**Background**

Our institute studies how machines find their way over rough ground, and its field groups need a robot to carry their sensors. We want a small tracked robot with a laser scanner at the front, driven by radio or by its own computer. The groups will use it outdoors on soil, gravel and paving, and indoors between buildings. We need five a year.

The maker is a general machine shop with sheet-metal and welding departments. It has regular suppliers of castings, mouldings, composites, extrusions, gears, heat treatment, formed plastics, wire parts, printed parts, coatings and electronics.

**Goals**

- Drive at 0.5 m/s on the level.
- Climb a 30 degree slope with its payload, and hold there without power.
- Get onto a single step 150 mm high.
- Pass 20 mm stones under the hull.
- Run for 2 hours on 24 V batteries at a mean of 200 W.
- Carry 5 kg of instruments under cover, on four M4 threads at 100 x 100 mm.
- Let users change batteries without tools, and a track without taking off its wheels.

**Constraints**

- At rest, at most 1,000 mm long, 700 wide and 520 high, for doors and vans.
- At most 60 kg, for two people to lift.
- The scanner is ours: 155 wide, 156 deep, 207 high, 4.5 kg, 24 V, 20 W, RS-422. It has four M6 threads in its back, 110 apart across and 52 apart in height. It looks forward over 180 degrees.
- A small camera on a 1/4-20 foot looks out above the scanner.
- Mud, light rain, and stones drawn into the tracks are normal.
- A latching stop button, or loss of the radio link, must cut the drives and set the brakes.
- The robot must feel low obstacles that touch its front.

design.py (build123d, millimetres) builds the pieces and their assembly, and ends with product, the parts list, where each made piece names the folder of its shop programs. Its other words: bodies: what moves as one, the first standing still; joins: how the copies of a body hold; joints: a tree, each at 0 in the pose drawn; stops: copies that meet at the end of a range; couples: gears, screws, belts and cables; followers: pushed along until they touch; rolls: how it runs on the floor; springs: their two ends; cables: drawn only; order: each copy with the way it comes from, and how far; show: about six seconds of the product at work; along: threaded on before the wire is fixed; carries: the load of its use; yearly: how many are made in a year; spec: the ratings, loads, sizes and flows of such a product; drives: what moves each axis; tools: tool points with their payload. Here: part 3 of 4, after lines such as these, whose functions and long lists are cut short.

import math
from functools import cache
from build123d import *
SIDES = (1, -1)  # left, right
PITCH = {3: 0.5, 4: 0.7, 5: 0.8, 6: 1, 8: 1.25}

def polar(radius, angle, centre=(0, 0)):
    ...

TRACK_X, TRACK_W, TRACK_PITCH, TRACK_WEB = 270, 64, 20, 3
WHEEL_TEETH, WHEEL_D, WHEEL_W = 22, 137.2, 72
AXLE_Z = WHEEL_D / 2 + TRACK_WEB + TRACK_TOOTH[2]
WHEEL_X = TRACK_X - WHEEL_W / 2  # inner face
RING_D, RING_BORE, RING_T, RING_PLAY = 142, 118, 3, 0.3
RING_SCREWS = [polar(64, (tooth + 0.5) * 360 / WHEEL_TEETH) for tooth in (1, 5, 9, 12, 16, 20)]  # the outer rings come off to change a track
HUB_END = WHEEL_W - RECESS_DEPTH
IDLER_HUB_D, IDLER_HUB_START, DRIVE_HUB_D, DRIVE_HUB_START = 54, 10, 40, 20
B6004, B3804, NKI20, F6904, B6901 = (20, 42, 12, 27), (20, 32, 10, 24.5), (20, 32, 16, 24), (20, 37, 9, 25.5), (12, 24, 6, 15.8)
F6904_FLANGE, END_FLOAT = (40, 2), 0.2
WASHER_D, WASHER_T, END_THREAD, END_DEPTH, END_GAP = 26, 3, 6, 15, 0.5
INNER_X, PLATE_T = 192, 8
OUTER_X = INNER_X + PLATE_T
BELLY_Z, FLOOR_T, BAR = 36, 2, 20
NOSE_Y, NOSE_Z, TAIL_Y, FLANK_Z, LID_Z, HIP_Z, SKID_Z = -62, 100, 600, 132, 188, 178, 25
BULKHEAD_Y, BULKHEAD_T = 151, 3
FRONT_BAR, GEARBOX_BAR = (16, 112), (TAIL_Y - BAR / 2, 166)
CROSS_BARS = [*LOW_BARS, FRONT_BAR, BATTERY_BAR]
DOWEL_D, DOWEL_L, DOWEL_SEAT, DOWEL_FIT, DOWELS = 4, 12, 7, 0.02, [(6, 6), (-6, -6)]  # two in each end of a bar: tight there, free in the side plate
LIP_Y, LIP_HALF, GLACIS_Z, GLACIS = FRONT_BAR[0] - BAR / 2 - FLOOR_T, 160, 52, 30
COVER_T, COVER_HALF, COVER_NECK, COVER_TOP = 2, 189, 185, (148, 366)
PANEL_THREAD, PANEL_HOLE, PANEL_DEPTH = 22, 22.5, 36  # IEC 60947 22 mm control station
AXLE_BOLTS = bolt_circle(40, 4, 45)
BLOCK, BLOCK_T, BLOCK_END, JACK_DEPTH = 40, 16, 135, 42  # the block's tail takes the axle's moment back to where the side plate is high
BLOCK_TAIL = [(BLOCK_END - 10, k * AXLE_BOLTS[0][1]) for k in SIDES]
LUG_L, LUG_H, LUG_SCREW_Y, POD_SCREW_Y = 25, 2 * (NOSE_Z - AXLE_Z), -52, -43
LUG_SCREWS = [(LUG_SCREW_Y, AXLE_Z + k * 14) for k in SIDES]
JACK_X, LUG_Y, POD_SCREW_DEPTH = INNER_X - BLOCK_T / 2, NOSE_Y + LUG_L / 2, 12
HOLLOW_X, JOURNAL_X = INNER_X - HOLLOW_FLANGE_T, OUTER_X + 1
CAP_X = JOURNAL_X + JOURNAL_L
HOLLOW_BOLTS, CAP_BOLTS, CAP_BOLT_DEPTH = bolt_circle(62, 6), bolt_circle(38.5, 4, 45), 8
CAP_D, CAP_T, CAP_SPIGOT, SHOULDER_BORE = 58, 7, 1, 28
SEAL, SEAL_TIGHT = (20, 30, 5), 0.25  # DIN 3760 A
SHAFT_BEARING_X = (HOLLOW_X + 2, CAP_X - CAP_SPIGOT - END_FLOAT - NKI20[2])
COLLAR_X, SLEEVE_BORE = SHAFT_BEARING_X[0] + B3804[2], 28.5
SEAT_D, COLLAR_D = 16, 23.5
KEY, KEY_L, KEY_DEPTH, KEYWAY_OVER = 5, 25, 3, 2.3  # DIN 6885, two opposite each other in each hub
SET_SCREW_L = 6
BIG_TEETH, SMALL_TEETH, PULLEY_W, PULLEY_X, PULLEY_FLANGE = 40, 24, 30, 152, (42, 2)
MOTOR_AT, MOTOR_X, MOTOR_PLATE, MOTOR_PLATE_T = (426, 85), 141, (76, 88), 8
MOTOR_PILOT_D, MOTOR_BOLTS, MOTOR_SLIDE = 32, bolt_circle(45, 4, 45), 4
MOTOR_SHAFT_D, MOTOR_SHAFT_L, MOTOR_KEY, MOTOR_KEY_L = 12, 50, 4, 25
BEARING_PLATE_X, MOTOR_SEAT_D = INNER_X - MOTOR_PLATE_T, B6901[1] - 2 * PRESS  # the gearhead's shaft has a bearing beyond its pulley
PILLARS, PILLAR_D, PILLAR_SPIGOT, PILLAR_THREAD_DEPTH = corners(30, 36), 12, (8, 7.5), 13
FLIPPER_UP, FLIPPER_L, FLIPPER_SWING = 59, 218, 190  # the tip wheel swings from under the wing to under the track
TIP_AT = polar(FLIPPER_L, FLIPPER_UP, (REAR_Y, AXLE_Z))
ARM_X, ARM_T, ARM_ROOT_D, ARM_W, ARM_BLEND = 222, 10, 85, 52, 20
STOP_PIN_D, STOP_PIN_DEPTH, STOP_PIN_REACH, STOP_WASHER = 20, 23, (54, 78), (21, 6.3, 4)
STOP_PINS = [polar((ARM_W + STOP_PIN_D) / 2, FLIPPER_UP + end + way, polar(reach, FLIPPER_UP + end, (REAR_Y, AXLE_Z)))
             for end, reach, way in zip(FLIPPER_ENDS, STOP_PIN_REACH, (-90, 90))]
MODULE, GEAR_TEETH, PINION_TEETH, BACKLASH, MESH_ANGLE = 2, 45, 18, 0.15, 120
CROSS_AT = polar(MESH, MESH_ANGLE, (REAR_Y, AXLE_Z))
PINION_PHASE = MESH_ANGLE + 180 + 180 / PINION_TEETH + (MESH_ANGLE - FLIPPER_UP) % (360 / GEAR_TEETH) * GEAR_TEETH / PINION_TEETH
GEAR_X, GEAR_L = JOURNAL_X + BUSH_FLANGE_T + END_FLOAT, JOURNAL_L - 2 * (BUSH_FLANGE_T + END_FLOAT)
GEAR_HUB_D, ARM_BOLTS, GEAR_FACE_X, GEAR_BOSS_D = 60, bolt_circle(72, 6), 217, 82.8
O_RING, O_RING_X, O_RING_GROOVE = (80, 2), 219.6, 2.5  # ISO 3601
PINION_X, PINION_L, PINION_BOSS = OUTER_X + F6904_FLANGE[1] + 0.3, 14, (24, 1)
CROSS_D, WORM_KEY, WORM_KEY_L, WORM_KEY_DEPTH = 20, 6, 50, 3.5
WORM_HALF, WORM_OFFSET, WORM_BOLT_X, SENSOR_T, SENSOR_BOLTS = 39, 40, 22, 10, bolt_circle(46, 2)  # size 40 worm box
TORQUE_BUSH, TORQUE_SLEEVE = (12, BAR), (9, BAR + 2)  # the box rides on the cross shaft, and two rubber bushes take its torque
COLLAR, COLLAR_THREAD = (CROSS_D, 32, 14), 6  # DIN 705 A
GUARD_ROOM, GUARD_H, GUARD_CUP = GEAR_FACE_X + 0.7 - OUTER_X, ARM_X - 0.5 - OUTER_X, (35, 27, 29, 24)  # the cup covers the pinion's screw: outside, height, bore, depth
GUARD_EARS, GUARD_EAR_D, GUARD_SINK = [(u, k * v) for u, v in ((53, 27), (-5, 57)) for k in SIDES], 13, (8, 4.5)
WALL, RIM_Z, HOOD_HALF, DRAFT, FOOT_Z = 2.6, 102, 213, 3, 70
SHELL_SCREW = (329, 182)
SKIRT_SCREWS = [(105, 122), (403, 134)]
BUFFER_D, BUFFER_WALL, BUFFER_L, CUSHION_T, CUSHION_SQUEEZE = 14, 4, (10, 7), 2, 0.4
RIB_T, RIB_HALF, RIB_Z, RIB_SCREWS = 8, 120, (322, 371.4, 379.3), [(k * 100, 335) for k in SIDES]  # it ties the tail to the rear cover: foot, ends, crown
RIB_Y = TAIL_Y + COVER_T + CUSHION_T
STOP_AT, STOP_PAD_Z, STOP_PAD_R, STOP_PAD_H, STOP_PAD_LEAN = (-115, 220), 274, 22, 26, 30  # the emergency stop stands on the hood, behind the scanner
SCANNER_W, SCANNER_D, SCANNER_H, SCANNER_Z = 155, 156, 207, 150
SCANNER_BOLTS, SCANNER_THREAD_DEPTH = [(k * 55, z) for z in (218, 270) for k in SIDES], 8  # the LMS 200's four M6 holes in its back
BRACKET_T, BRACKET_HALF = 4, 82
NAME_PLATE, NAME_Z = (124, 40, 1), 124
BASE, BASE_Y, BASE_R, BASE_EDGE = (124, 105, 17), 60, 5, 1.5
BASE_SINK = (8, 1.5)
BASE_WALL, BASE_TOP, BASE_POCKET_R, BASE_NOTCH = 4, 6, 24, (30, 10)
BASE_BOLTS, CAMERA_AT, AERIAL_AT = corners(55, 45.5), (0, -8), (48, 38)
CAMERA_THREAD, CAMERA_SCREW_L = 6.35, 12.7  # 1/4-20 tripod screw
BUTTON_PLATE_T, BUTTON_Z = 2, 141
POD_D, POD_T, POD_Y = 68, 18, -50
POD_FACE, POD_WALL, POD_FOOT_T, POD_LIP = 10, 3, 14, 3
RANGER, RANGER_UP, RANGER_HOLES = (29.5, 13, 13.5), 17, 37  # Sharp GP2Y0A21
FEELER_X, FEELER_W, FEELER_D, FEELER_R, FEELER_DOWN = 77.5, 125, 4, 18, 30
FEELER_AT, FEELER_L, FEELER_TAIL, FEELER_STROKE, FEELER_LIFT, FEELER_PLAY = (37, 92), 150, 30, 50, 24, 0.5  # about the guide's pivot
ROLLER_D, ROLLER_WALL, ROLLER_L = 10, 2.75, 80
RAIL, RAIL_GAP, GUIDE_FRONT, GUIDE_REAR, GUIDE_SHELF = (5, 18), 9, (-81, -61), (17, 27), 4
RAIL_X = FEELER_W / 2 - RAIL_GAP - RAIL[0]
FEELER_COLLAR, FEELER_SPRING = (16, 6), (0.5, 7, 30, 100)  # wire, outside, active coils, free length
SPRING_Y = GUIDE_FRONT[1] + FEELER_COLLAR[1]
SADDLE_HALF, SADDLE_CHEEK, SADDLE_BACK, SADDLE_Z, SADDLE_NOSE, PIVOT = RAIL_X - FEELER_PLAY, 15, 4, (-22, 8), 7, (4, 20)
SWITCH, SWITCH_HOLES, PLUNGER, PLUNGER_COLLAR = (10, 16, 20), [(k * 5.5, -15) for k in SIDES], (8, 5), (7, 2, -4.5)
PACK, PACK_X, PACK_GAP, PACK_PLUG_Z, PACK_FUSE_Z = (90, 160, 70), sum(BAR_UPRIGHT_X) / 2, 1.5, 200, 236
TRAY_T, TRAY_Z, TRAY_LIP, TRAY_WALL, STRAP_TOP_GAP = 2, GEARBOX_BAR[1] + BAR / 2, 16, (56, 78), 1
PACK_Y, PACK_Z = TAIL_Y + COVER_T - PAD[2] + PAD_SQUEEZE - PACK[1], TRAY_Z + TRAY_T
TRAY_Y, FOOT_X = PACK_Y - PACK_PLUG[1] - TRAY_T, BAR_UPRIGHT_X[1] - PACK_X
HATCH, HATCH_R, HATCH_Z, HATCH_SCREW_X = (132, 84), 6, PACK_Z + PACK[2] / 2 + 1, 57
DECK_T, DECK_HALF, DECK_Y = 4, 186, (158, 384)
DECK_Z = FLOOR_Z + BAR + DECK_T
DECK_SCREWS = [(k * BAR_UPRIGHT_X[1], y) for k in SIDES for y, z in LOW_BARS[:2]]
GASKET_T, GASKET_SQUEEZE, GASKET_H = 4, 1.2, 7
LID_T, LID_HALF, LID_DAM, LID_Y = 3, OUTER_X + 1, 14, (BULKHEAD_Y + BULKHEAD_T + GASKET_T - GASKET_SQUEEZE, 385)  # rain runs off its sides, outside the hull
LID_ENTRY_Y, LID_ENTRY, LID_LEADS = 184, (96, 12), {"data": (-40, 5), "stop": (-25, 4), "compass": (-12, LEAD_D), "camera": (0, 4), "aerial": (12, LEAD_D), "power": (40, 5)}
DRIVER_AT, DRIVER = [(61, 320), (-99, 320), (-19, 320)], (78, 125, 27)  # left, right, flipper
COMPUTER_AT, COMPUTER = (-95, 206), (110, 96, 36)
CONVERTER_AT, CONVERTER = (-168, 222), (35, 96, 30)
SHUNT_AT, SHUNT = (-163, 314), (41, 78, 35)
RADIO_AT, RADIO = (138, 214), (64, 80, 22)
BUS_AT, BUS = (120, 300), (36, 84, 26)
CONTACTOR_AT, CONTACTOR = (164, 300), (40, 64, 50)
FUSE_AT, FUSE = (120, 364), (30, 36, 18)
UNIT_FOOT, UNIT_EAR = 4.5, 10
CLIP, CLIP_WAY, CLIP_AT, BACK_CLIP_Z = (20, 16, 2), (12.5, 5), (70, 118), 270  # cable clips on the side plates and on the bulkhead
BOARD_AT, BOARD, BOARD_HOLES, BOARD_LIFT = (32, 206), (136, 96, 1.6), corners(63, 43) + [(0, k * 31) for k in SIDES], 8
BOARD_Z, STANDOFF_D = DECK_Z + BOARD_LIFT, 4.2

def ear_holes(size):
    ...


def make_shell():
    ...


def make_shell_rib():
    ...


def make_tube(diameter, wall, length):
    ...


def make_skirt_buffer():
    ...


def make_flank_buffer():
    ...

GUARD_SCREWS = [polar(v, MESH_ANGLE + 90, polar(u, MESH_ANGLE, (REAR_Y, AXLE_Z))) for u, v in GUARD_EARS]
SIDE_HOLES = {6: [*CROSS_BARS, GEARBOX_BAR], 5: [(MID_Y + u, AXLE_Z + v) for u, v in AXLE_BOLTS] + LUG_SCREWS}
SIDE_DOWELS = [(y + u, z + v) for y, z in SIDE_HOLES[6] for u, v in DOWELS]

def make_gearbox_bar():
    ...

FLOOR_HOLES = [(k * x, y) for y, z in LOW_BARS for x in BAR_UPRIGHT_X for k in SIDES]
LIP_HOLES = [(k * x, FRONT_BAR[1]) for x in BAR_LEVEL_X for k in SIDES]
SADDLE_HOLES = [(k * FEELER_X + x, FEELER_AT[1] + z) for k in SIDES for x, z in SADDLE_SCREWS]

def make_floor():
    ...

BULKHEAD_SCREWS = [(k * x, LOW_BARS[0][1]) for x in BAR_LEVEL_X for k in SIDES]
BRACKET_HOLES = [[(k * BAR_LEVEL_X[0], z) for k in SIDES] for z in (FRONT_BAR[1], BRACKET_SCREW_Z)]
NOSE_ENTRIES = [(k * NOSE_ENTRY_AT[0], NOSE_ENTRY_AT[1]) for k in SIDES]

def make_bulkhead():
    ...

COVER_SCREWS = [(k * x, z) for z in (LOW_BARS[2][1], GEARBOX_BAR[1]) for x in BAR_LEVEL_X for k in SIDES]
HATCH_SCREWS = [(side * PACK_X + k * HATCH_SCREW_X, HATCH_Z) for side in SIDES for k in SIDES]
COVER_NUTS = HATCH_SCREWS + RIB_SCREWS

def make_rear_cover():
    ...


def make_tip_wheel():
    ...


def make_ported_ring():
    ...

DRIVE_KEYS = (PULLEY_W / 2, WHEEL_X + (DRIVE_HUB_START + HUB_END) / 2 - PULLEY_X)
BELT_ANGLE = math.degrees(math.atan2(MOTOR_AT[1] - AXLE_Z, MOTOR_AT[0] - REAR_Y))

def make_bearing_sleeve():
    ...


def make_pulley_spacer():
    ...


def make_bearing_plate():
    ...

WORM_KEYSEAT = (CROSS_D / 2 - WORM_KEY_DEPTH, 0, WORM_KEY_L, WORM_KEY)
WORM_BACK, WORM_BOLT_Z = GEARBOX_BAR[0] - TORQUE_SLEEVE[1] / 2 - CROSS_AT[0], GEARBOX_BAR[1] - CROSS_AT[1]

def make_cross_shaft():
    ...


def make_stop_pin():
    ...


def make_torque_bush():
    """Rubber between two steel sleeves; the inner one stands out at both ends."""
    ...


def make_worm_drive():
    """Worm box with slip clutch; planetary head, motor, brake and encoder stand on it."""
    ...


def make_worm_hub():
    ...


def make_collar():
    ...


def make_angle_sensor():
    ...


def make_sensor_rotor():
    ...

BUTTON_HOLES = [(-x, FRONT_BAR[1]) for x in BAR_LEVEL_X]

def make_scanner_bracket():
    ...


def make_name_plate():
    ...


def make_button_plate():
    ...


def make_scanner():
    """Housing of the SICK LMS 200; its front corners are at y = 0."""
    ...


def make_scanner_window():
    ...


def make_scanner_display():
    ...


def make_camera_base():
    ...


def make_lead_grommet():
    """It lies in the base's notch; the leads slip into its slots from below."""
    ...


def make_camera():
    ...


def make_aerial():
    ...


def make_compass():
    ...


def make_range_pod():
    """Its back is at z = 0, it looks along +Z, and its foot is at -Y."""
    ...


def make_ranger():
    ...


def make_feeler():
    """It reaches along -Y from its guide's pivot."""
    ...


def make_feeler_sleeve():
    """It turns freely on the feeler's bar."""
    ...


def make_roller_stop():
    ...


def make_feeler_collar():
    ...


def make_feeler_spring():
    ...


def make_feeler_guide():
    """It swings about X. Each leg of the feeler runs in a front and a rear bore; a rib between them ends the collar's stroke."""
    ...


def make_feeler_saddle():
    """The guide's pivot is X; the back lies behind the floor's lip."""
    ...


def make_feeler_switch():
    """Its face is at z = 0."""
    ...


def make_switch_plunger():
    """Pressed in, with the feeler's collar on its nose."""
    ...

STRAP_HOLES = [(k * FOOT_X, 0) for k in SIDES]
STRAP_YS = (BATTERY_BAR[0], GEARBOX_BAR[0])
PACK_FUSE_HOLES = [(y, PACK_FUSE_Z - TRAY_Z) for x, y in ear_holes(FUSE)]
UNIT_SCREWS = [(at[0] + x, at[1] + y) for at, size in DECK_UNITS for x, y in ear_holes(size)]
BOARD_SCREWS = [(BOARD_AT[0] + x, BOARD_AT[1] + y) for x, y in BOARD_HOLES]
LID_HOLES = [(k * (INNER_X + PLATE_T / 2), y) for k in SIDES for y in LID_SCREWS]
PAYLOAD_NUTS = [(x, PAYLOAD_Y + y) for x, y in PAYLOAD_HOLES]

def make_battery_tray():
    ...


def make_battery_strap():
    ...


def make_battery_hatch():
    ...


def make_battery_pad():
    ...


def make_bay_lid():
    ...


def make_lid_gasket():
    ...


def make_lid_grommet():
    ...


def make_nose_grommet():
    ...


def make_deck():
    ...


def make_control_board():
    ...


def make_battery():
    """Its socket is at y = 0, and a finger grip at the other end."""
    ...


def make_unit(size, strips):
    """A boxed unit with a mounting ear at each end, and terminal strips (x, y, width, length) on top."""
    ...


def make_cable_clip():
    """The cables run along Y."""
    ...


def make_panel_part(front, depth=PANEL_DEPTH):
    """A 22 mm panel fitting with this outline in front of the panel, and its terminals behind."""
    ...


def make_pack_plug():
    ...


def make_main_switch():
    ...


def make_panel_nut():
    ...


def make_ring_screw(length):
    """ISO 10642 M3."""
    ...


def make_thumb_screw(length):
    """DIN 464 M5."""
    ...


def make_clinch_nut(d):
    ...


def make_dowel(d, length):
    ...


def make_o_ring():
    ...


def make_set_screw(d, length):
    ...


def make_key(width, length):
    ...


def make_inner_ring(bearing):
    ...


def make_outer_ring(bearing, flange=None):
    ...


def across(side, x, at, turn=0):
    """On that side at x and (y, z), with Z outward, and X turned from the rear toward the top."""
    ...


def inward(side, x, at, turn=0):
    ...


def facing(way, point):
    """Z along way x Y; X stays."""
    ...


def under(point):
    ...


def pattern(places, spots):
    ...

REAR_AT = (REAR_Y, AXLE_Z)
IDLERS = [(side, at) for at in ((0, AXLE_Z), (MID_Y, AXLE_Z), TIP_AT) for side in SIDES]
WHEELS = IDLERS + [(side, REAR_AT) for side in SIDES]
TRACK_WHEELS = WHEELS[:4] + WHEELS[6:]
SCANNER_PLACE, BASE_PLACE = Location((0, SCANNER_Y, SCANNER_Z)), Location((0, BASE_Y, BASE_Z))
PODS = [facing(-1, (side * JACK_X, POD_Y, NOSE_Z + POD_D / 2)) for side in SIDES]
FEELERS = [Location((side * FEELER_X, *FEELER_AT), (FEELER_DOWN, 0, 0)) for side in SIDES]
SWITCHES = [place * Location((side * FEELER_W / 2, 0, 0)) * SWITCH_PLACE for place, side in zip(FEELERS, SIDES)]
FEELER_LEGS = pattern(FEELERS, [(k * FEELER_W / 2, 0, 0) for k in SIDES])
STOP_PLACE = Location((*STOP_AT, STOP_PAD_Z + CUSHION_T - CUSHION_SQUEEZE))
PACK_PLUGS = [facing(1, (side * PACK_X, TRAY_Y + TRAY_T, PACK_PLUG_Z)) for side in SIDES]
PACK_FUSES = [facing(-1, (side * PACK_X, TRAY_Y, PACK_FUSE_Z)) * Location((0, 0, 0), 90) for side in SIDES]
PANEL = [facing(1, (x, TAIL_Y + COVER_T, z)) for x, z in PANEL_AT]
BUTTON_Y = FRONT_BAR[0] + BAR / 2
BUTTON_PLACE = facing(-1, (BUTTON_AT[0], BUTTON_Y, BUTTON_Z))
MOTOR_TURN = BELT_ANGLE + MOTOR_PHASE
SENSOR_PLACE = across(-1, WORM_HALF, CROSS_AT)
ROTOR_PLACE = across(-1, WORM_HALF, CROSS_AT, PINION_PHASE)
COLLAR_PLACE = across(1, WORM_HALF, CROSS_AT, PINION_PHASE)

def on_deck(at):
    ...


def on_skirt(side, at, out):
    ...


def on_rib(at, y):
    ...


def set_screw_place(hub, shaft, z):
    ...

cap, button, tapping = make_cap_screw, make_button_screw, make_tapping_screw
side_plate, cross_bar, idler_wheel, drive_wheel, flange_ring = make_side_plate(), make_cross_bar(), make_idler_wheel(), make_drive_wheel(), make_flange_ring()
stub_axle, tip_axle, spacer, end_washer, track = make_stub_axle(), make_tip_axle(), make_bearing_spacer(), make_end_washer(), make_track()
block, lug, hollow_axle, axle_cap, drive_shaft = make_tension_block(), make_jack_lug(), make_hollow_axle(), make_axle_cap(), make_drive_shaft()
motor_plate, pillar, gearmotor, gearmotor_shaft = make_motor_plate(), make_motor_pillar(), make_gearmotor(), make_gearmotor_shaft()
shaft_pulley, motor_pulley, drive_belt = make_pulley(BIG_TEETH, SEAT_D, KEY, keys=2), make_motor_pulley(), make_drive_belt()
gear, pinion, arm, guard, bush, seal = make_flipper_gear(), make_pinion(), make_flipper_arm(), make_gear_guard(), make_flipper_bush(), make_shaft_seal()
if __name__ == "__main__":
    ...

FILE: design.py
    pod, ranger, feeler, sleeve, saddle, switch = make_range_pod(), make_ranger(), make_feeler(), make_feeler_sleeve(), make_feeler_saddle(), make_feeler_switch()
    battery, tray, strap, pad, hatch, panel_nut = make_battery(), make_battery_tray(), make_battery_strap(), make_battery_pad(), make_battery_hatch(), make_panel_nut()
    pack_plug, fuse, thumb_screw = make_pack_plug(), make_unit(FUSE, [(0, 0, 26, 12)]), make_thumb_screw(10)
    ported_ring, ring_screw, dowel, pivot_pin = make_ported_ring(), make_ring_screw(10), make_dowel(DOWEL_D, DOWEL_L), make_dowel(*PIVOT)
    bearing_sleeve, pulley_spacer, bearing_plate, torque_bush = make_bearing_sleeve(), make_pulley_spacer(), make_bearing_plate(), make_torque_bush()
    stop_pin, stop_washer, o_ring, nose_grommet = make_stop_pin(), make_tube(*STOP_WASHER), make_o_ring(), make_nose_grommet()
    cover_nut, small_nut, wide_washer = make_clinch_nut(5), make_clinch_nut(4), make_tube(15, 4.85, 1.2)
    driver = make_unit(DRIVER, [(0, -44, 64, 12), (0, 44, 64, 12)])
    skirt_buffer, flank_buffer, washer, standoff = make_skirt_buffer(), make_flank_buffer(), make_tube(10, 2.35, 1), make_tube(STANDOFF_D, 0.6, BOARD_LIFT + DECK_T)
    tip_wheel, cushion = make_tip_wheel(), make_tube(12, 3.4, CUSHION_T)
    drive_key, set_screw = make_key(KEY, KEY_L), make_set_screw(4, SET_SCREW_L)
    guide, feeler_collar, feeler_spring, feeler_set_screw = make_feeler_guide(), make_feeler_collar(), make_feeler_spring(), make_set_screw(3, SET_SCREW_L)
    roller_stop, plunger, clip = make_roller_stop(), make_switch_plunger(), make_cable_clip()
    inner_6004, inner_3804, inner_needle, inner_6904, inner_6901 = map(make_inner_ring, (B6004, B3804, NKI20, F6904, B6901))
    outer_6004, outer_3804, outer_needle, outer_6901 = map(make_outer_ring, (B6004, B3804, NKI20, B6901))
    outer_6904 = make_outer_ring(F6904, F6904_FLANGE)

    idler_bearings = [across(side, WHEEL_X + z, at) for side, at in IDLERS for z in (IDLER_HUB_START, HUB_END - B6004[2])]
    shaft_bearings, needle_bearings, motor_bearings = [[across(side, x, at) for side in SIDES] for x, at in (
        (SHAFT_BEARING_X[0], REAR_AT), (SHAFT_BEARING_X[1], REAR_AT), (BEARING_PLATE_X, MOTOR_AT))]
    inner_rings = [inward(side, WHEEL_X + RING_T, at, 90) for side, at in TRACK_WHEELS]
    outer_rings = [across(side, WHEEL_X + WHEEL_W - RING_T, at, 90) for side, at in TRACK_WHEELS]
    cross_bearings = [across(side, OUTER_X + F6904_FLANGE[1] - F6904[2], CROSS_AT) for side in SIDES]
    shaft_ends = [*[across(side, WHEEL_X + HUB_END, at) for side, at in WHEELS], *[inward(side, PULLEY_X, REAR_AT) for side in SIDES],
                  *[across(side, PINION_X + PINION_L, CROSS_AT) for side in SIDES]]
    drive_shafts = [across(side, PULLEY_X, REAR_AT, 90) for side in SIDES]
    motor_pulleys = [across(side, PULLEY_X, MOTOR_AT, MOTOR_TURN) for side in SIDES]
    cross_shaft = across(1, 0, CROSS_AT, PINION_PHASE)
    tip_screws = pattern([inward(side, ARM_X, TIP_AT, FLIPPER_UP) for side in SIDES], AXLE_BOLTS)
    slot_screws = (pattern([across(side, OUTER_X, MOTOR_AT) for side in SIDES], PILLARS)
                   + [across(side, OUTER_X, (y, AXLE_Z + z)) for side in SIDES for y, z in BLOCK_TAIL])
    plate_screws = pattern([inward(side, MOTOR_X, MOTOR_AT) for side in SIDES], PILLARS)
    stop_screws = [inward(side, INNER_X, at) for side in SIDES for at in STOP_PINS]
    feeler_collars = [leg * Location(Plane((0, GUIDE_FRONT[1], 0), (0, 0, -1), (0, 1, 0))) for leg in FEELER_LEGS]
    pod_screws = [Location((side * JACK_X, POD_SCREW_Y, NOSE_Z + POD_FOOT_T)) for side in SIDES]
    rangers = pattern(PODS, [(0, RANGER_UP, POD_T - POD_FACE)])

    assembly = Compound(children=[
        *[across(1, side * (INNER_X + PLATE_T / 2) - PLATE_T / 2, (0, 0)) * side_plate for side in SIDES],  # Side plate
        *[Location((0, *at)) * cross_bar for at in CROSS_BARS],  # Cross bar
        Location((0, *GEARBOX_BAR)) * make_gearbox_bar(),  # Gearbox bar-1
        *[across(side, OUTER_X, at) * button(6, 20) for side in SIDES for at in SIDE_HOLES[6]],  # Frame screw
        *[across(side, INNER_X - DOWEL_SEAT, at) * dowel for side in SIDES for at in SIDE_DOWELS],  # Frame dowel
        Location() * make_floor(),  # Floor-1
        *[under((x, y, BELLY_Z)) * button(5, 10) for x, y in FLOOR_HOLES],  # Floor screw
        Location() * make_bulkhead(),  # Bulkhead-1
        *[facing(-1, (x, BULKHEAD_Y, z)) * button(5, 12) for x, z in BULKHEAD_SCREWS],  # Bulkhead screw
        *[BASE_PLACE * under((x, y, -BULKHEAD_T)) * small_nut for x, y in BASE_BOLTS],  # Base nut
        *[facing(-1, (x, BULKHEAD_Y, z)) * nose_grommet for x, z in NOSE_ENTRIES],  # Nose grommet
        *[facing(-1, (x, LIP_Y, z)) * button(5, 10) for x, z in LIP_HOLES[2:]],  # Lip screw
        Location() * make_rear_cover(),  # Rear cover-1
        *[facing(1, (x, TAIL_Y + COVER_T, z)) * button(5, 10) for x, z in COVER_SCREWS],  # Cover screw
        *[facing(-1, (x, TAIL_Y, z)) * cover_nut for x, z in COVER_NUTS],  # Cover nut
        Location() * make_shell(),  # Shell-1
        *[across(side, OUTER_X, at) * skirt_buffer for side in SIDES for at in SKIRT_SCREWS],  # Skirt buffer
        *[across(side, OUTER_X, SHELL_SCREW) * flank_buffer for side in SIDES],  # Flank buffer
        *[on_skirt(side, at, 0) * cushion for side in SIDES for at in (*SKIRT_SCREWS, SHELL_SCREW)],  # Shell washer
        *[on_skirt(side, at, CUSHION_T) * button(5, 20) for side in SIDES for at in SKIRT_SCREWS],  # Skirt screw
        *[on_skirt(side, SHELL_SCREW, CUSHION_T) * button(5, 16) for side in SIDES],  # Flank screw
        facing(-1, (0, RIB_Y + RIB_T, 0)) * make_shell_rib(),  # Shell rib-1
        *[on_rib(at, y) * cushion for y in (-CUSHION_T, RIB_T - CUSHION_SQUEEZE) for at in RIB_SCREWS],  # Rib washer
        *[on_rib(at, RIB_T - CUSHION_SQUEEZE + CUSHION_T) * button(5, 20) for at in RIB_SCREWS],  # Rib screw

        *[across(1, side * TRACK_X, (0, AXLE_Z)) * track for side in SIDES],  # Track
        *[across(side, WHEEL_X, at, 90) * idler_wheel for side, at in IDLERS[:4]],  # Idler wheel
        *[across(side, WHEEL_X, at, 90) * tip_wheel for side, at in IDLERS[4:]],  # Tip wheel
        *[across(side, WHEEL_X, REAR_AT, 90) * drive_wheel for side in SIDES],  # Drive wheel
        *[place * flange_ring for place in outer_rings],  # Flange ring
        *[place * ported_ring for place in inner_rings],  # Ported ring
        *[place * ring_screw for place in pattern(outer_rings + inner_rings, [(x, y, RING_T) for x, y in RING_SCREWS])],  # Ring screw
        *[place * inner_6004 for place in idler_bearings],  # Idler bearing inner
        *[place * outer_6004 for place in idler_bearings],  # Idler bearing outer
        *[across(side, WHEEL_X + IDLER_HUB_START + B6004[2], at) * spacer for side, at in IDLERS],  # Bearing spacer
        *[place * end_washer for place in shaft_ends],  # End washer
        *[place * button(END_THREAD, 16) for place in pattern(shaft_ends, [(0, 0, WASHER_T)])],  # End screw
        *[across(side, OUTER_X, at) * stub_axle for side, at in IDLERS[:4]],  # Stub axle
        *[place * cap(5, 16) for place in pattern([inward(side, INNER_X, at) for side, at in IDLERS[2:4]], AXLE_BOLTS)],  # Axle screw
        *[inward(side, INNER_X, at) * block for side, at in IDLERS[:2]],  # Tension block
        *[place * cap(5, 30) for place in pattern([inward(side, INNER_X - BLOCK_T, at) for side, at in IDLERS[:2]], AXLE_BOLTS)],  # Block screw
        *[Location((side * JACK_X, LUG_Y, AXLE_Z)) * lug for side in SIDES],  # Jack lug
        *[across(side, OUTER_X, at) * cap(5, 20) for side in SIDES for at in LUG_SCREWS],  # Lug screw
        *[facing(-1, (side * JACK_X, NOSE_Y, AXLE_Z)) * cap(8, 65) for side in SIDES],  # Jack screw

        *[across(side, HOLLOW_X, REAR_AT) * hollow_axle for side in SIDES],  # Hollow axle
        *[place * button(5, 12) for place in pattern([inward(side, HOLLOW_X, REAR_AT) for side in SIDES], HOLLOW_BOLTS)],  # Hollow axle screw
        *[across(side, CAP_X, REAR_AT) * axle_cap for side in SIDES],  # Axle cap
        *[place * button(3, 12) for place in pattern([across(side, CAP_X + CAP_T, REAR_AT) for side in SIDES], CAP_BOLTS)],  # Cap screw
        *[across(side, CAP_X + CAP_T - SEAL[2], REAR_AT) * seal for side in SIDES],  # Shaft seal
        *[place * drive_shaft for place in drive_shafts],  # Drive shaft
        *[place * inner_3804 for place in shaft_bearings],  # Shaft bearing inner
        *[place * outer_3804 for place in shaft_bearings],  # Shaft bearing outer
        *[place * inner_needle for place in needle_bearings],  # Needle bearing inner
        *[place * outer_needle for place in needle_bearings],  # Needle bearing outer
        *[across(side, COLLAR_X, REAR_AT) * bearing_sleeve for side in SIDES],  # Bearing sleeve
        *[across(side, PULLEY_X + PULLEY_W, REAR_AT) * pulley_spacer for side in SIDES],  # Pulley spacer
        *[place * drive_key for place in pattern([across(side, PULLEY_X, REAR_AT, k * 90) for side in SIDES for k in SIDES], [(SEAT_D / 2 - KEY_DEPTH, 0, z) for z in DRIVE_KEYS])],  # Drive key
        *[place * shaft_pulley for place in drive_shafts],  # Shaft pulley
        *[place * motor_pulley for place in motor_pulleys],  # Motor pulley
        *[set_screw_place(place, MOTOR_SHAFT_D, PULLEY_W / 2) * set_screw for place in motor_pulleys],  # Pulley set screw
        *[across(1, side * (PULLEY_X + PULLEY_W / 2), REAR_AT, BELT_ANGLE) * drive_belt for side in SIDES],  # Drive belt
        *[across(side, MOTOR_X, MOTOR_AT, 90) * gearmotor for side in SIDES],  # Track gearmotor
        *[across(side, MOTOR_X, MOTOR_AT, MOTOR_TURN) * gearmotor_shaft for side in SIDES],  # Gearmotor shaft
        *[across(side, MOTOR_X, MOTOR_AT) * motor_plate for side in SIDES],  # Motor plate
        *[place * button(4, 16) for place in pattern([across(side, MOTOR_X + MOTOR_PLATE_T, MOTOR_AT) for side in SIDES], MOTOR_BOLTS)],  # Motor screw
        *[place * pillar for place in pattern([across(side, MOTOR_X + MOTOR_PLATE_T, MOTOR_AT) for side in SIDES], PILLARS)],  # Motor pillar
        *[place * bearing_plate for place in motor_bearings],  # Bearing plate
        *[place * inner_6901 for place in motor_bearings],  # Motor bearing inner
        *[place * outer_6901 for place in motor_bearings],  # Motor bearing outer
        *[place * wide_washer for place in plate_screws],  # Plate washer
        *[place * cap(5, 12) for place in pattern(plate_screws, [(0, 0, 1.2)])],  # Plate screw
        *[place * washer for place in slot_screws],  # Slot washer
        *[place * cap(5, 20) for place in pattern(slot_screws[:8], [(0, 0, 1)])],  # Pillar screw
        *[place * cap(5, 20) for place in pattern(slot_screws[8:], [(0, 0, 1)])],  # Tail screw

        Location((0, *CROSS_AT)) * make_worm_drive(),  # Flipper gearmotor-1
        cross_shaft * make_worm_hub(),  # Worm hub-1
        *[facing(1, (side * WORM_BOLT_X, *GEARBOX_BAR)) * torque_bush for side in SIDES],  # Torque bush
        *[facing(1, (side * WORM_BOLT_X, GEARBOX_BAR[0] + TORQUE_SLEEVE[1] / 2, GEARBOX_BAR[1])) * cap(6, 35) for side in SIDES],  # Gearbox screw
        cross_shaft * make_cross_shaft(),  # Cross shaft-1
        cross_shaft * Location((WORM_KEYSEAT[0], 0, 0)) * make_key(WORM_KEY, WORM_KEY_L),  # Worm key-1
        *[place * inner_6904 for place in cross_bearings],  # Cross bearing inner
        *[place * outer_6904 for place in cross_bearings],  # Cross bearing outer
        *[across(side, PINION_X, CROSS_AT, PINION_PHASE) * pinion for side in SIDES],  # Pinion
        SENSOR_PLACE * make_angle_sensor(),  # Angle sensor-1
        ROTOR_PLACE * make_sensor_rotor(),  # Sensor rotor-1
        COLLAR_PLACE * make_collar(),  # Collar-1

        set_screw_place(ROTOR_PLACE, CROSS_D, SENSOR_T + 5) * set_screw,  # Rotor set screw-1
        set_screw_place(COLLAR_PLACE, CROSS_D, COLLAR[2] / 2) * make_set_screw(COLLAR_THREAD, SET_SCREW_L),  # Collar screw-1
        *[place * cap(4, 16) for place in pattern([SENSOR_PLACE], [(x, y, SENSOR_T) for x, y in SENSOR_BOLTS])],  # Sensor screw
        *[across(side, GEAR_X, REAR_AT, FLIPPER_UP) * gear for side in SIDES],  # Flipper gear
        *[place * bush for side in SIDES for place in (across(side, GEAR_X, REAR_AT), inward(side, GEAR_X + GEAR_L, REAR_AT))],  # Flipper bush
        *[across(side, ARM_X, REAR_AT, FLIPPER_UP) * arm for side in SIDES],  # Flipper arm
        *[place * cap(5, 20) for place in pattern([across(side, ARM_X + ARM_T, REAR_AT, FLIPPER_UP) for side in SIDES], ARM_BOLTS)],  # Arm screw
        *[across(side, ARM_X + ARM_T, TIP_AT, FLIPPER_UP) * tip_axle for side in SIDES],  # Tip axle
        *[place * cap(5, 16) for place in tip_screws],  # Tip screw
        *[across(side, O_RING_X, REAR_AT) * o_ring for side in SIDES],  # Gear seal
        *[across(side, OUTER_X, REAR_AT, MESH_ANGLE) * guard for side in SIDES],  # Gear guard
        *[across(side, OUTER_X + GUARD_H - GUARD_SINK[1], at) * cap(4, 25) for side in SIDES for at in GUARD_SCREWS],  # Guard screw
        *[across(side, OUTER_X, at) * stop_pin for side in SIDES for at in STOP_PINS],  # Stop pin
        *[place * stop_washer for place in stop_screws],  # Stop washer
        *[place * button(8, 25) for place in pattern(stop_screws, [(0, 0, STOP_WASHER[2])])],  # Stop screw

        Location() * make_scanner_bracket(),  # Scanner bracket-1
        *[facing(-1, (x, LIP_Y - BRACKET_T, z)) * button(5, 12) for x, z in BRACKET_HOLES[0]],  # Bracket screw
        *[facing(1, (x, BULKHEAD_Y + BULKHEAD_T, z)) * button(5, 12) for x, z in BRACKET_HOLES[1]],  # Bracket screw
        facing(-1, (0, LIP_Y - BRACKET_T, NAME_Z)) * make_name_plate(),  # Name plate-1
        SCANNER_PLACE * make_scanner(),  # Scanner-1
        SCANNER_PLACE * make_scanner_window(),  # Scanner window-1
        SCANNER_PLACE * make_scanner_display(),  # Scanner display-1
        *[facing(1, (x, BULKHEAD_Y + BULKHEAD_T, z)) * button(6, 10) for x, z in SCANNER_BOLTS],  # Scanner screw
        BASE_PLACE * make_camera_base(),  # Camera base-1
        *[BASE_PLACE * Location((x, y, BASE[2] - BASE_SINK[1])) * button(4, 20) for x, y in BASE_BOLTS],  # Base screw
        BASE_PLACE * Location((*CAMERA_AT, BASE[2])) * make_camera(),  # Camera-1
        BASE_PLACE * under((*CAMERA_AT, BASE[2] - BASE_TOP)) * cap(CAMERA_THREAD, CAMERA_SCREW_L),  # Camera screw-1
        BASE_PLACE * Location((*AERIAL_AT, BASE[2])) * make_aerial(),  # Aerial-1
        BASE_PLACE * under((-32, 0, BASE[2] - BASE_TOP)) * make_compass(),  # Compass-1
        BASE_PLACE * facing(-1, (0, BASE[1] / 2, 0)) * make_lead_grommet(),  # Lead grommet-1
        facing(-1, (0, BUTTON_Y + BUTTON_PLATE_T, 0)) * make_button_plate(),  # Button plate-1
        *[facing(1, (x, BUTTON_Y + BUTTON_PLATE_T, z)) * button(5, 10) for x, z in BUTTON_HOLES],  # Button plate screw
        BUTTON_PLACE * make_panel_part([(14, 0), (14, 3), (9, 4), (9, 6)]),  # Start button-1
        *[place * pod for place in PODS],  # Range pod
        *[place * washer for place in pod_screws],  # Pod washer
        *[place * cap(5, 25) for place in pattern(pod_screws, [(0, 0, 1)])],  # Pod screw
        *[place * ranger for place in rangers],  # Ranger
        *[place * under((k * RANGER_HOLES / 2, 0, -1.5)) * tapping(2.9, 9.5) for place in rangers for k in SIDES],  # Ranger screw
        *[Location((side * FEELER_X, *FEELER_AT)) * saddle for side in SIDES],  # Feeler saddle
        *[facing(-1, (x, LIP_Y, z)) * tapping(4.2, 13) for x, z in SADDLE_HOLES],  # Saddle screw
        *[place * across(k, RAIL_X + RAIL[0] - PIVOT[1], (0, 0)) * pivot_pin for place in FEELERS for k in SIDES],  # Pivot pin
        *[place * guide for place in FEELERS],  # Feeler guide
        *[place * feeler for place in FEELERS],  # Feeler
        *[place * across(1, -ROLLER_L / 2, (-FEELER_L, 0)) * sleeve for place in FEELERS],  # Feeler sleeve
        *[place * across(k, ROLLER_L / 2 + FEELER_PLAY, (-FEELER_L, 0)) * roller_stop for place in FEELERS for k in SIDES],  # Roller stop
        *[place * feeler_collar for place in feeler_collars],  # Feeler collar
        *[set_screw_place(place, FEELER_D, FEELER_COLLAR[1] / 2) * feeler_set_screw for place in feeler_collars],  # Feeler set screw
        *[leg * facing(1, (0, SPRING_Y, 0)) * feeler_spring for leg in FEELER_LEGS],  # Feeler spring
        *[place * switch for place in SWITCHES],  # Feeler switch
        *[place * plunger for place in SWITCHES],  # Switch plunger
        *[place * across(1, SWITCH[0] / 2, at) * tapping(2.9, 19) for place in SWITCHES for at in SWITCH_HOLES],  # Switch screw

        *[Location((side * PACK_X, 0, TRAY_Z)) * tray for side in SIDES],  # Battery tray
        *[Location((side * PACK_X, y, PACK_Z)) * strap for side in SIDES for y in STRAP_YS],  # Battery strap
        *[Location((side * PACK_X + x, y, PACK_Z + TRAY_T)) * cap(5, 12) for side in SIDES for y in STRAP_YS for x, _ in STRAP_HOLES],  # Strap screw
        *[place * pack_plug for place in PACK_PLUGS],  # Pack plug
        *[place * fuse for place in PACK_FUSES],  # Pack fuse
        *[facing(1, (side * PACK_X + x, TRAY_Y + TRAY_T, TRAY_Z + z)) * small_nut for side in SIDES for x, z in PACK_FUSE_HOLES],  # Fuse nut
        *[place * cap(4, 10) for place in pattern(PACK_FUSES, [(x, y, UNIT_FOOT) for x, y in ear_holes(FUSE)])],  # Fuse screw
        *[Location((side * PACK_X, PACK_Y, PACK_Z)) * battery for side in SIDES],  # Battery
        *[facing(1, (side * PACK_X, TAIL_Y + COVER_T, HATCH_Z)) * hatch for side in SIDES],  # Battery hatch
        *[facing(-1, (side * PACK_X, TAIL_Y + COVER_T, PACK_PLUG_Z)) * pad for side in SIDES],  # Battery pad
        *[facing(1, (x, TAIL_Y + 2 * COVER_T, z)) * thumb_screw for x, z in HATCH_SCREWS],  # Hatch screw
        Location() * make_bay_lid(),  # Bay lid-1
        *[Location((x, y, LID_Z + LID_T)) * button(4, 12) for x, y in LID_HOLES],  # Lid screw
        facing(1, (0, BULKHEAD_Y + BULKHEAD_T, LID_Z + 2 * LID_T + GASKET_H / 2)) * make_lid_gasket(),  # Lid gasket-1
        Location((0, LID_ENTRY_Y, LID_Z + LID_T)) * make_lid_grommet(),  # Lid grommet-1
        *[under((x, y, LID_Z)) * small_nut for x, y in PAYLOAD_NUTS],  # Payload nut
        *[Location((x, y, LID_Z + LID_T)) * button(4, 8) for x, y in PAYLOAD_NUTS],  # Payload screw
        Location((0, 0, DECK_Z - DECK_T)) * make_deck(),  # Deck-1
        *[on_deck(at) * cap(5, 12) for at in DECK_SCREWS],  # Deck screw
        *[on_deck(at) * driver for at in DRIVER_AT],  # Motor driver
        on_deck(COMPUTER_AT) * make_unit(COMPUTER, [(0, -28, 96, 14), (44, 10, 14, 44)]),  # Computer-1
        on_deck(CONVERTER_AT) * make_unit(CONVERTER, [(0, k * 30, 28, 10) for k in SIDES]),  # Scanner converter-1
        on_deck(SHUNT_AT) * make_unit(SHUNT, [(0, -22, 28, 10)]),  # Shunt regulator-1
        on_deck(RADIO_AT) * make_unit(RADIO, [(0, -20, 50, 12), (-22, 10, 12, 30)]),  # Radio-1
        on_deck(BUS_AT) * make_unit(BUS, [(0, k * 16, 30, 26) for k in SIDES]),  # Bus block-1
        on_deck(CONTACTOR_AT) * make_unit(CONTACTOR, [(0, y, 32, 10) for y in (-15, 0, 15)]),  # Contactor-1
        on_deck(FUSE_AT) * fuse,  # Control fuse-1
        *[Location((x, y, DECK_Z + UNIT_FOOT)) * cap(4, 8) for x, y in UNIT_SCREWS],  # Unit screw
        *[Location((x, y, DECK_Z - DECK_T)) * standoff for x, y in BOARD_SCREWS],  # Board standoff
        Location((*BOARD_AT, BOARD_Z)) * make_control_board(),  # Control board-1
        *[Location((x, y, BOARD_Z + BOARD[2])) * cap(3, 6) for x, y in BOARD_SCREWS],  # Board screw
        STOP_PLACE * make_panel_part([(16, 0), (16, 10), (9, 10), (9, 16), (20, 16), (20, 23), (12, 28)]),  # Stop button-1
        STOP_PLACE * under((0, 0, 0)) * make_tube(32, 5, CUSHION_T),  # Stop gasket-1
        PANEL[0] * make_panel_part([(14, 0), (14, 3), (11, 3), (11, 14)]),  # Main fuse-1
        PANEL[1] * make_main_switch(),  # Main switch-1
        PANEL[2] * make_panel_part([(14, 0), (14, 3), (9, 3), (9, 12)]),  # Charge fuse-1
        PANEL[3] * make_panel_part([(14, 0), (14, 3), (12, 3), (12, 14)]),  # Charge socket-1
        *[place * under((0, 0, -COVER_T)) * panel_nut for place in PANEL],  # Panel nut
        BUTTON_PLACE * under((0, 0, -BUTTON_PLATE_T)) * panel_nut,  # Panel nut-5
        *[place * under((0, 0, -TRAY_T)) * panel_nut for place in PACK_PLUGS],  # Panel nut
        under((*STOP_AT, STOP_PAD_Z - WALL)) * panel_nut,  # Panel nut-8
        *[inward(side, INNER_X, CLIP_AT, 90) * clip for side in SIDES],  # Cable clip
        facing(1, (0, BULKHEAD_Y + BULKHEAD_T, BACK_CLIP_Z)) * clip,  # Cable clip-3
    ])


# ---------------------------------------------------------------- product

def n(name, *numbers):
    """Copies of a piece, by their numbers."""
    return [f"{name}-{k}" for k in numbers or (1,)]


def nth(name, k, each):
    """The k-th set of `each` copies."""
    return n(name, *range((k - 1) * each + 1, k * each + 1))


def every(name, count):
    return nth(name, 1, count)


def made(name, material, finish=None):
    return {name: {"folder": name.lower().replace(" ", "_"), "material": material, **({"finish": finish} if finish else {})}}


def tapped(d, start, end, pitch=None, male=False):
    return {"male": male, "d": d, "pitch": pitch or PITCH[d], "from": list(start), "to": list(end)}


ALU, SHEET, STRONG_ALU, STEEL, ALLOY = "aluminium 6061-T6", "aluminium 5052-H32", "aluminium 7075-T6", "steel C45", "alloy steel 42CrMo4"
BROWN, GREY = "#3d2a24 paint", "#85847c paint"
TRACK_MOTOR = "brushless geared servo motor 24 V 150 W, planetary 26:1, shaft 12 x 50, with Hall sensors, encoder and spring-applied brake 0.7 N m"
FLIPPER_MOTOR = "brushless worm-geared servo motor 24 V 150 W, 258:1, size 40, self-locking, with slip clutch, encoder and spring-applied brake 0.7 N m"
SCANNER = "laser scanner SICK LMS 200, 24 V 20 W, RS-422"
ANGLE_SENSOR = "hollow-shaft Hall angle sensor, absolute over 2 turns, 5 V, 0.5 degree"
FEELER_SWITCH = "sealed plunger microswitch, NO, 24 V 1 A, closes at 1 of 4 mm travel, 1 N"
CROSS_BEARING = "flanged ball bearing F6904-2RS 20 x 37 x 9"
SHAFT_BEARING = "two-row angular contact ball bearing 3804-2RS 20 x 32 x 10, static rating 3.8 kN"
NEEDLE_BEARING = "needle roller bearing with inner ring NKI 20/16, 20 x 32 x 16, static rating 24 kN"
PANEL_THREADS = [tapped(PANEL_THREAD, (0, 0, 0), (0, 0, -14), 1.5, True)]
SCREWS = {"ISO7380 M6x20": ["Frame screw"], "ISO7380 M6x10": ["Scanner screw"], "ISO7380 M5x10": ["Floor screw", "Lip screw", "Cover screw", "Button plate screw"],
          "ISO7380 M5x12": ["Bracket screw", "Bulkhead screw", "Hollow axle screw"], "ISO7380 M4x16": ["Motor screw"], "ISO7380 M4x12": ["Lid screw"],
          "ISO7380 M4x20": ["Base screw"], "ISO7380 M3x12": ["Cap screw"], "ISO10642 M3x10": ["Ring screw"], "ISO4762 M8x65": ["Jack screw"], "ISO7380 M8x25": ["Stop screw"],
          "ISO4762 M6x35": ["Gearbox screw"], "ISO4762 M5x12": ["Strap screw", "Deck screw", "Plate screw"], "ISO4762 M5x16": ["Axle screw", "Tip screw"],
          "ISO4762 M5x20": ["Lug screw", "Arm screw", "Pillar screw", "Tail screw"], "ISO4762 M5x25": ["Pod screw"], "ISO4762 M5x30": ["Block screw"],
          "ISO4762 M4x8": ["Unit screw"], "ISO4762 M4x10": ["Fuse screw"], "ISO4762 M4x16": ["Sensor screw"], "ISO4762 M4x25": ["Guard screw"], "ISO4762 M3x6": ["Board screw"],
          "ISO4026 M3x6": ["Feeler set screw"], "ISO4026 M4x6": ["Pulley set screw", "Rotor set screw"], "ISO4026 M6x6": ["Collar screw"],
          "ISO7089 M5": ["Slot washer", "Pod washer"], "ISO2338 4x12": ["Frame dowel"], "ISO2338 4x20": ["Pivot pin"],
          "TAPPING 2.9x9.5": ["Ranger screw"], "TAPPING 2.9x19": ["Switch screw"], "TAPPING 4.2x13": ["Saddle screw"], "STANDOFF M3x12": ["Board standoff"],
          "CLINCH M5": ["Cover nut"], "CLINCH M4": ["Payload nut", "Base nut", "Fuse nut"], "ISO7380 M4x8": ["Payload screw"], "ORING 80x2": ["Gear seal"]}
BLACK, BRIGHT = {"material": "bolt steel 23MnB4", "finish": "blackened steel"}, {"material": "stainless steel 304", "finish": "stainless steel 304"}
LOCKED_SCREWS = [("End screw", END_THREAD, 16, BLACK), ("Skirt screw", 5, 20, BLACK), ("Rib screw", 5, 20, BLACK), ("Flank screw", 5, 16, BRIGHT)]  # on shaft ends, or on rubber

pieces = {
    **made("Shell", "ABS", "#e65c0a paint"), **made("Skirt buffer", "rubber EPDM", "black rubber"), **made("Flank buffer", "rubber EPDM", "black rubber"),
    **made("Side plate", ALU, BROWN), **made("Cross bar", ALU), **made("Gearbox bar", ALU), **made("Floor", SHEET, BROWN), **made("Rear cover", SHEET, BROWN),
    **made("Idler wheel", ALU), **made("Tip wheel", ALU), **made("Drive wheel", ALU), **made("Flange ring", ALU), **made("Bearing spacer", ALU), **made("End washer", "stainless steel 303"),
    **made("Stub axle", STEEL, "zinc steel"), **made("Tip axle", STEEL, "zinc steel"), **made("Tension block", ALU), **made("Jack lug", ALU, BROWN),
    **made("Hollow axle", STRONG_ALU), **made("Axle cap", ALU), **made("Drive shaft", ALLOY, "blackened steel"), **made("Motor plate", ALU), **made("Motor pillar", ALU),
    **made("Cross shaft", ALLOY, "blackened steel"), **made("Pinion", ALLOY, "blackened steel"), **made("Flipper gear", ALLOY, "blackened steel"),
    **made("Flipper arm", ALU), **made("Gear guard", ALU), **made("Stop pin", STRONG_ALU),
    **made("Ported ring", ALU), **made("Bearing sleeve", ALU), **made("Pulley spacer", "stainless steel 303"), **made("Bearing plate", ALU), **made("Shell rib", "ABS", "black plastic"),
    **made("Scanner bracket", SHEET), **made("Name plate", SHEET, "white paint"), **made("Camera base", ALU, GREY), **made("Button plate", SHEET),
    **made("Range pod", "PA12", "#76829a plastic"), **made("Feeler", "stainless spring steel 301"), **made("Feeler sleeve", "acetal (POM)", "#43352c plastic"),
    **made("Feeler saddle", "PA12", "#3d2a24 plastic"), **made("Feeler guide", "PA12", "#3d2a24 plastic"), **made("Feeler collar", ALU), **made("Feeler spring", "stainless steel 304"),
    **made("Roller stop", "rubber EPDM", "#43352c rubber"),
    **made("Lead grommet", "rubber EPDM", "black rubber"), **made("Lid grommet", "rubber EPDM", "black rubber"), **made("Nose grommet", "rubber EPDM", "black rubber"),
    **made("Battery hatch", SHEET, BROWN), **made("Battery tray", SHEET), **made("Battery strap", SHEET), **made("Battery pad", "foam", "black rubber"),
    **made("Bulkhead", SHEET, GREY), **made("Bay lid", SHEET), **made("Lid gasket", "foam", "black rubber"), **made("Deck", SHEET), **made("Control board", "FR4"),
    **{name: {"bought": size} for size, names in SCREWS.items() for name in names},
    **{f"{use} bearing {ring}": {"bought": size} for use, size in (("Idler", "BEARING 6004"), ("Motor", "BEARING 6901")) for ring in ("inner", "outer")},
    **{name: {"bought": f"button head screw M{d} x {length} with locking patch", **metal, "threads": [tapped(d, (0, 0, 0), (0, 0, -length), male=True)]}
       for name, d, length, metal in LOCKED_SCREWS},
    **{f"{use} bearing {ring}": {"bought": name, "material": "bearing steel 100Cr6", "grams": grams}
       for use, name, masses in (("Cross", CROSS_BEARING, (13, 27)), ("Shaft", SHAFT_BEARING, (9, 15)), ("Needle", NEEDLE_BEARING, (16, 33)))
       for ring, grams in zip(("inner", "outer"), masses)},
    "Torque bush": {"bought": "rubber-metal bush 6 x 12 x 20, inner sleeve 22 long", "finish": "zinc steel", "grams": 9},
    "Plate washer": {"bought": "large washer ISO 7093 M5", **BRIGHT},
    "Stop washer": {"bought": "heavy washer DIN 7349 M8", **BRIGHT},
    "Hatch screw": {"bought": "knurled thumb screw DIN 464 M5 x 10", **BRIGHT, "threads": [tapped(5, (0, 0, 0), (0, 0, -10), male=True)]},
    "Track": {"bought": "double-sided polyurethane timing belt T20 1520 x 64, steel cords", "material": "TPU", "finish": "#e9e4d4 rubber", "grams": 1000},
    "Drive belt": {"bought": "polyurethane timing belt AT5 390 x 25", "material": "TPU", "finish": "#d8d4c4 rubber", "grams": 33},
    "Shaft pulley": {"bought": "timing pulley AT5, 40 teeth, bore 16 with two keyways", "material": ALU, "grams": 220},
    "Motor pulley": {"bought": "flanged steel timing pulley AT5, 24 teeth, bore 12 with keyway", "material": STEEL, "finish": "zinc steel", "grams": 220,
                     "threads": [tapped(4, (-17, 0, PULLEY_W / 2), (-MOTOR_SHAFT_D / 2, 0, PULLEY_W / 2))]},
    "Track gearmotor": {"bought": TRACK_MOTOR, "finish": "dark grey paint", "grams": 1300, "threads": [tapped(4, (x, y, 0), (x, y, -10)) for x, y in MOTOR_BOLTS]},
    "Gearmotor shaft": {"bought": TRACK_MOTOR, "material": ALLOY, "grams": 65},
    "Flipper gearmotor": {"bought": FLIPPER_MOTOR, "finish": "#5c7c9c paint", "grams": 3200, "threads": [
        *[tapped(6, (k * WORM_BOLT_X, WORM_BACK, WORM_BOLT_Z), (k * WORM_BOLT_X, WORM_BACK - 14, WORM_BOLT_Z)) for k in SIDES],
        *[tapped(4, (-WORM_HALF, y, z), (10 - WORM_HALF, y, z)) for y, z in SENSOR_BOLTS]]},
    "Worm hub": {"bought": FLIPPER_MOTOR, "material": ALLOY, "grams": 230},
    "Angle sensor": {"bought": ANGLE_SENSOR, "finish": "black plastic", "grams": 30},
    "Sensor rotor": {"bought": ANGLE_SENSOR, "material": ALU, "grams": 25, "threads": [tapped(4, (-16, 0, SENSOR_T + 5), (-CROSS_D / 2, 0, SENSOR_T + 5))]},
    "Collar": {"bought": "shaft collar 20 x 32 x 14", "material": STEEL, "finish": "zinc steel",
               "threads": [tapped(COLLAR_THREAD, (-16, 0, COLLAR[2] / 2), (-CROSS_D / 2, 0, COLLAR[2] / 2))]},
    "Flipper bush": {"bought": "flanged polymer plain bearing 45 x 50, flange 58 x 2, cut to 16", "material": "acetal (POM)", "finish": "dark grey plastic", "grams": 10},
    "Shaft seal": {"bought": "radial shaft lip seal 20 x 30 x 5 NBR", "material": "rubber NBR", "finish": "black rubber", "grams": 3},
    **{name: {"bought": f"rubber washer {size}", "material": "rubber EPDM", "finish": "light grey rubber"}
       for name, size in (("Shell washer", "5 x 12 x 2"), ("Rib washer", "5 x 12 x 2"), ("Stop gasket", "22 x 32 x 2"))},
    "Drive key": {"bought": "parallel key DIN 6885 A 5 x 5 x 25", "material": STEEL},
    "Worm key": {"bought": "parallel key DIN 6885 A 6 x 6 x 50", "material": STEEL},
    "Scanner": {"bought": SCANNER, "finish": "#4f9fdb paint", "grams": 4200, "threads": [
        tapped(6, (x, SCANNER_D, z - SCANNER_Z), (x, SCANNER_D - SCANNER_THREAD_DEPTH, z - SCANNER_Z)) for x, z in SCANNER_BOLTS]},
    "Scanner window": {"bought": SCANNER, "finish": "black plastic", "grams": 290},
    "Scanner display": {"bought": SCANNER, "finish": "#3a3a36 plastic", "grams": 10},
    "Camera": {"bought": "USB camera 5 V 1.5 W on a 1/4-20 foot", "finish": "black plastic", "grams": 120, "threads": [tapped(CAMERA_THREAD, (0, 0, 0), (0, 0, 9), 1.27)]},
    "Camera screw": {"bought": "socket cap screw 1/4-20 x 1/2", "material": "stainless steel 304", "threads": [tapped(CAMERA_THREAD, (0, 0, 0), (0, 0, -CAMERA_SCREW_L), 1.27, True)]},
    "Aerial": {"bought": "2.4 GHz whip aerial on an M6 stud", "finish": "#b9a89c plastic", "grams": 15, "threads": [tapped(6, (0, 0, 0), (0, 0, -BASE_TOP - 2), male=True)]},
    "Compass": {"bought": "compass and tilt module, USB, 5 V 0.2 W, self-adhesive", "finish": "black plastic", "grams": 20},
    "Ranger": {"bought": "infrared range sensor Sharp GP2Y0A21, 5 V 30 mA", "finish": "black plastic", "grams": 4},
    "Feeler switch": {"bought": FEELER_SWITCH, "finish": "#c2334a plastic", "grams": 9},
    "Switch plunger": {"bought": FEELER_SWITCH, "finish": "#c2334a plastic", "grams": 1},
    "Cable clip": {"bought": "self-adhesive cable clip for 12 x 5", "material": "PA6", "finish": "black plastic", "grams": 1},
    "Battery": {"bought": "lithium-ion battery pack 25.2 V 10 Ah 30 A for parallel use, with protection circuit, 5 A charge limiter, thermistor and blind-mate socket",
                "finish": "#28508c plastic", "grams": 1500},
    "Pack plug": {"bought": "floating blind-mate battery plug 22 mm, 2 poles, 40 A", "finish": "black plastic", "grams": 25, "threads": PANEL_THREADS},
    "Pack fuse": {"bought": "blade fuse 30 A 32 V in a holder", "finish": "black plastic", "grams": 25},
    "Control fuse": {"bought": "blade fuse 5 A 32 V in a holder", "finish": "black plastic", "grams": 25},
    "Shunt regulator": {"bought": "shunt regulator with braking resistor, clamps at 30.5 V, 5 A, cooled through its foot", "finish": "dark grey paint", "grams": 130},
    "Motor driver": {"bought": "brushless servo driver 24 V, 10 A, 30 A peak, with CANopen and ready contact", "finish": "dark grey paint", "grams": 260},
    "Computer": {"bought": "fanless embedded computer 12 V 10 W, with CAN, RS-422, a 5 V UART and USB", "finish": "black paint", "grams": 400},
    "Scanner converter": {"bought": "DC-DC converter 18 to 36 V in, 24 V 30 W out", "finish": "dark grey paint", "grams": 120},
    "Radio": {"bought": "radio modem 2.4 GHz, 12 V 3 W, with a 2 A relay that opens on a stop command or a lost link", "finish": "light grey paint", "grams": 110},
    "Bus block": {"bought": "distribution terminal block, 2 poles, 60 A", "finish": "#2f8a70 plastic", "grams": 85},
    "Contactor": {"bought": "DC contactor 80 A, coil 24 V 4 W", "finish": "black plastic", "grams": 190},
    "Main fuse": {"bought": "fuse 30 A 32 V in a 22 mm panel holder", "finish": "black plastic", "grams": 25, "threads": PANEL_THREADS},
    "Stop button": {"bought": "latching emergency stop button 22 mm, NC, 24 V 6 A", "finish": "red plastic", "grams": 45, "threads": PANEL_THREADS},
    "Main switch": {"bought": "battery isolator switch 22 mm, 32 V 60 A", "finish": "red plastic", "grams": 70, "threads": PANEL_THREADS},
    "Charge socket": {"bought": "capped charging socket 22 mm, 2 poles, 30 V 10 A", "finish": "black plastic", "grams": 30, "threads": PANEL_THREADS},
    "Charge fuse": {"bought": "fuse 10 A 32 V in a 22 mm panel holder", "finish": "black plastic", "grams": 20, "threads": PANEL_THREADS},
    "Start button": {"bought": "push button 22 mm, NO, 24 V 2 A", "finish": "#8a8478 plastic", "grams": 30, "threads": PANEL_THREADS},
    "Panel nut": {"bought": "panel nut M22 x 1.5", "material": "PA6", "finish": "black plastic", "threads": [tapped(PANEL_THREAD, (0, 0, 0), (0, 0, 5), 1.5)]},
}

X, UP, DOWN, AFT, FORE = [1, 0, 0], [0, 0, 1], [0, 0, -1], [0, 1, 0], [0, -1, 0]
HANDS = list(zip((1, 2), ("left", "right"), SIDES))
FEELER_WAY, FEELER_UP = [0, *polar(1, FEELER_DOWN)], [0, *polar(1, FEELER_DOWN + 90)]
bodies, joins, joints, couples, followers, stops, drives, springs = {"frame": n("Side plate", 1, 2)}, [], [], [], [], [], [], []


def hinge(name, on, side, x, at, **more):
    joints.append({"name": name, "type": "hinge", "on": on, "moves": name, "at": [side * x, *at], "axis": X, **more})


def slide(name, on, at, travel):
    """Along a feeler's legs."""
    joints.append({"name": name, "type": "slide", "on": on, "moves": name, "at": list(at.position), "axis": FEELER_WAY, "range": travel})


def opposite(way):
    return [-v for v in way]


def rings(i):
    """Both rings of the i-th wheel that carries a track, and their screws."""
    return n("Flange ring", i) + n("Ported ring", i) + nth("Ring screw", i, len(RING_SCREWS)) + nth("Ring screw", i + 6, len(RING_SCREWS))


def idler(i):
    return f"Idler wheel-{i}" if i <= 4 else f"Tip wheel-{i - 4}"


def pressed(copies, seat):
    joins.extend([copy, seat, "press"] for copy in copies)


def glued(copies, seat):
    joins.extend([copy, seat, "glue"] for copy in copies)
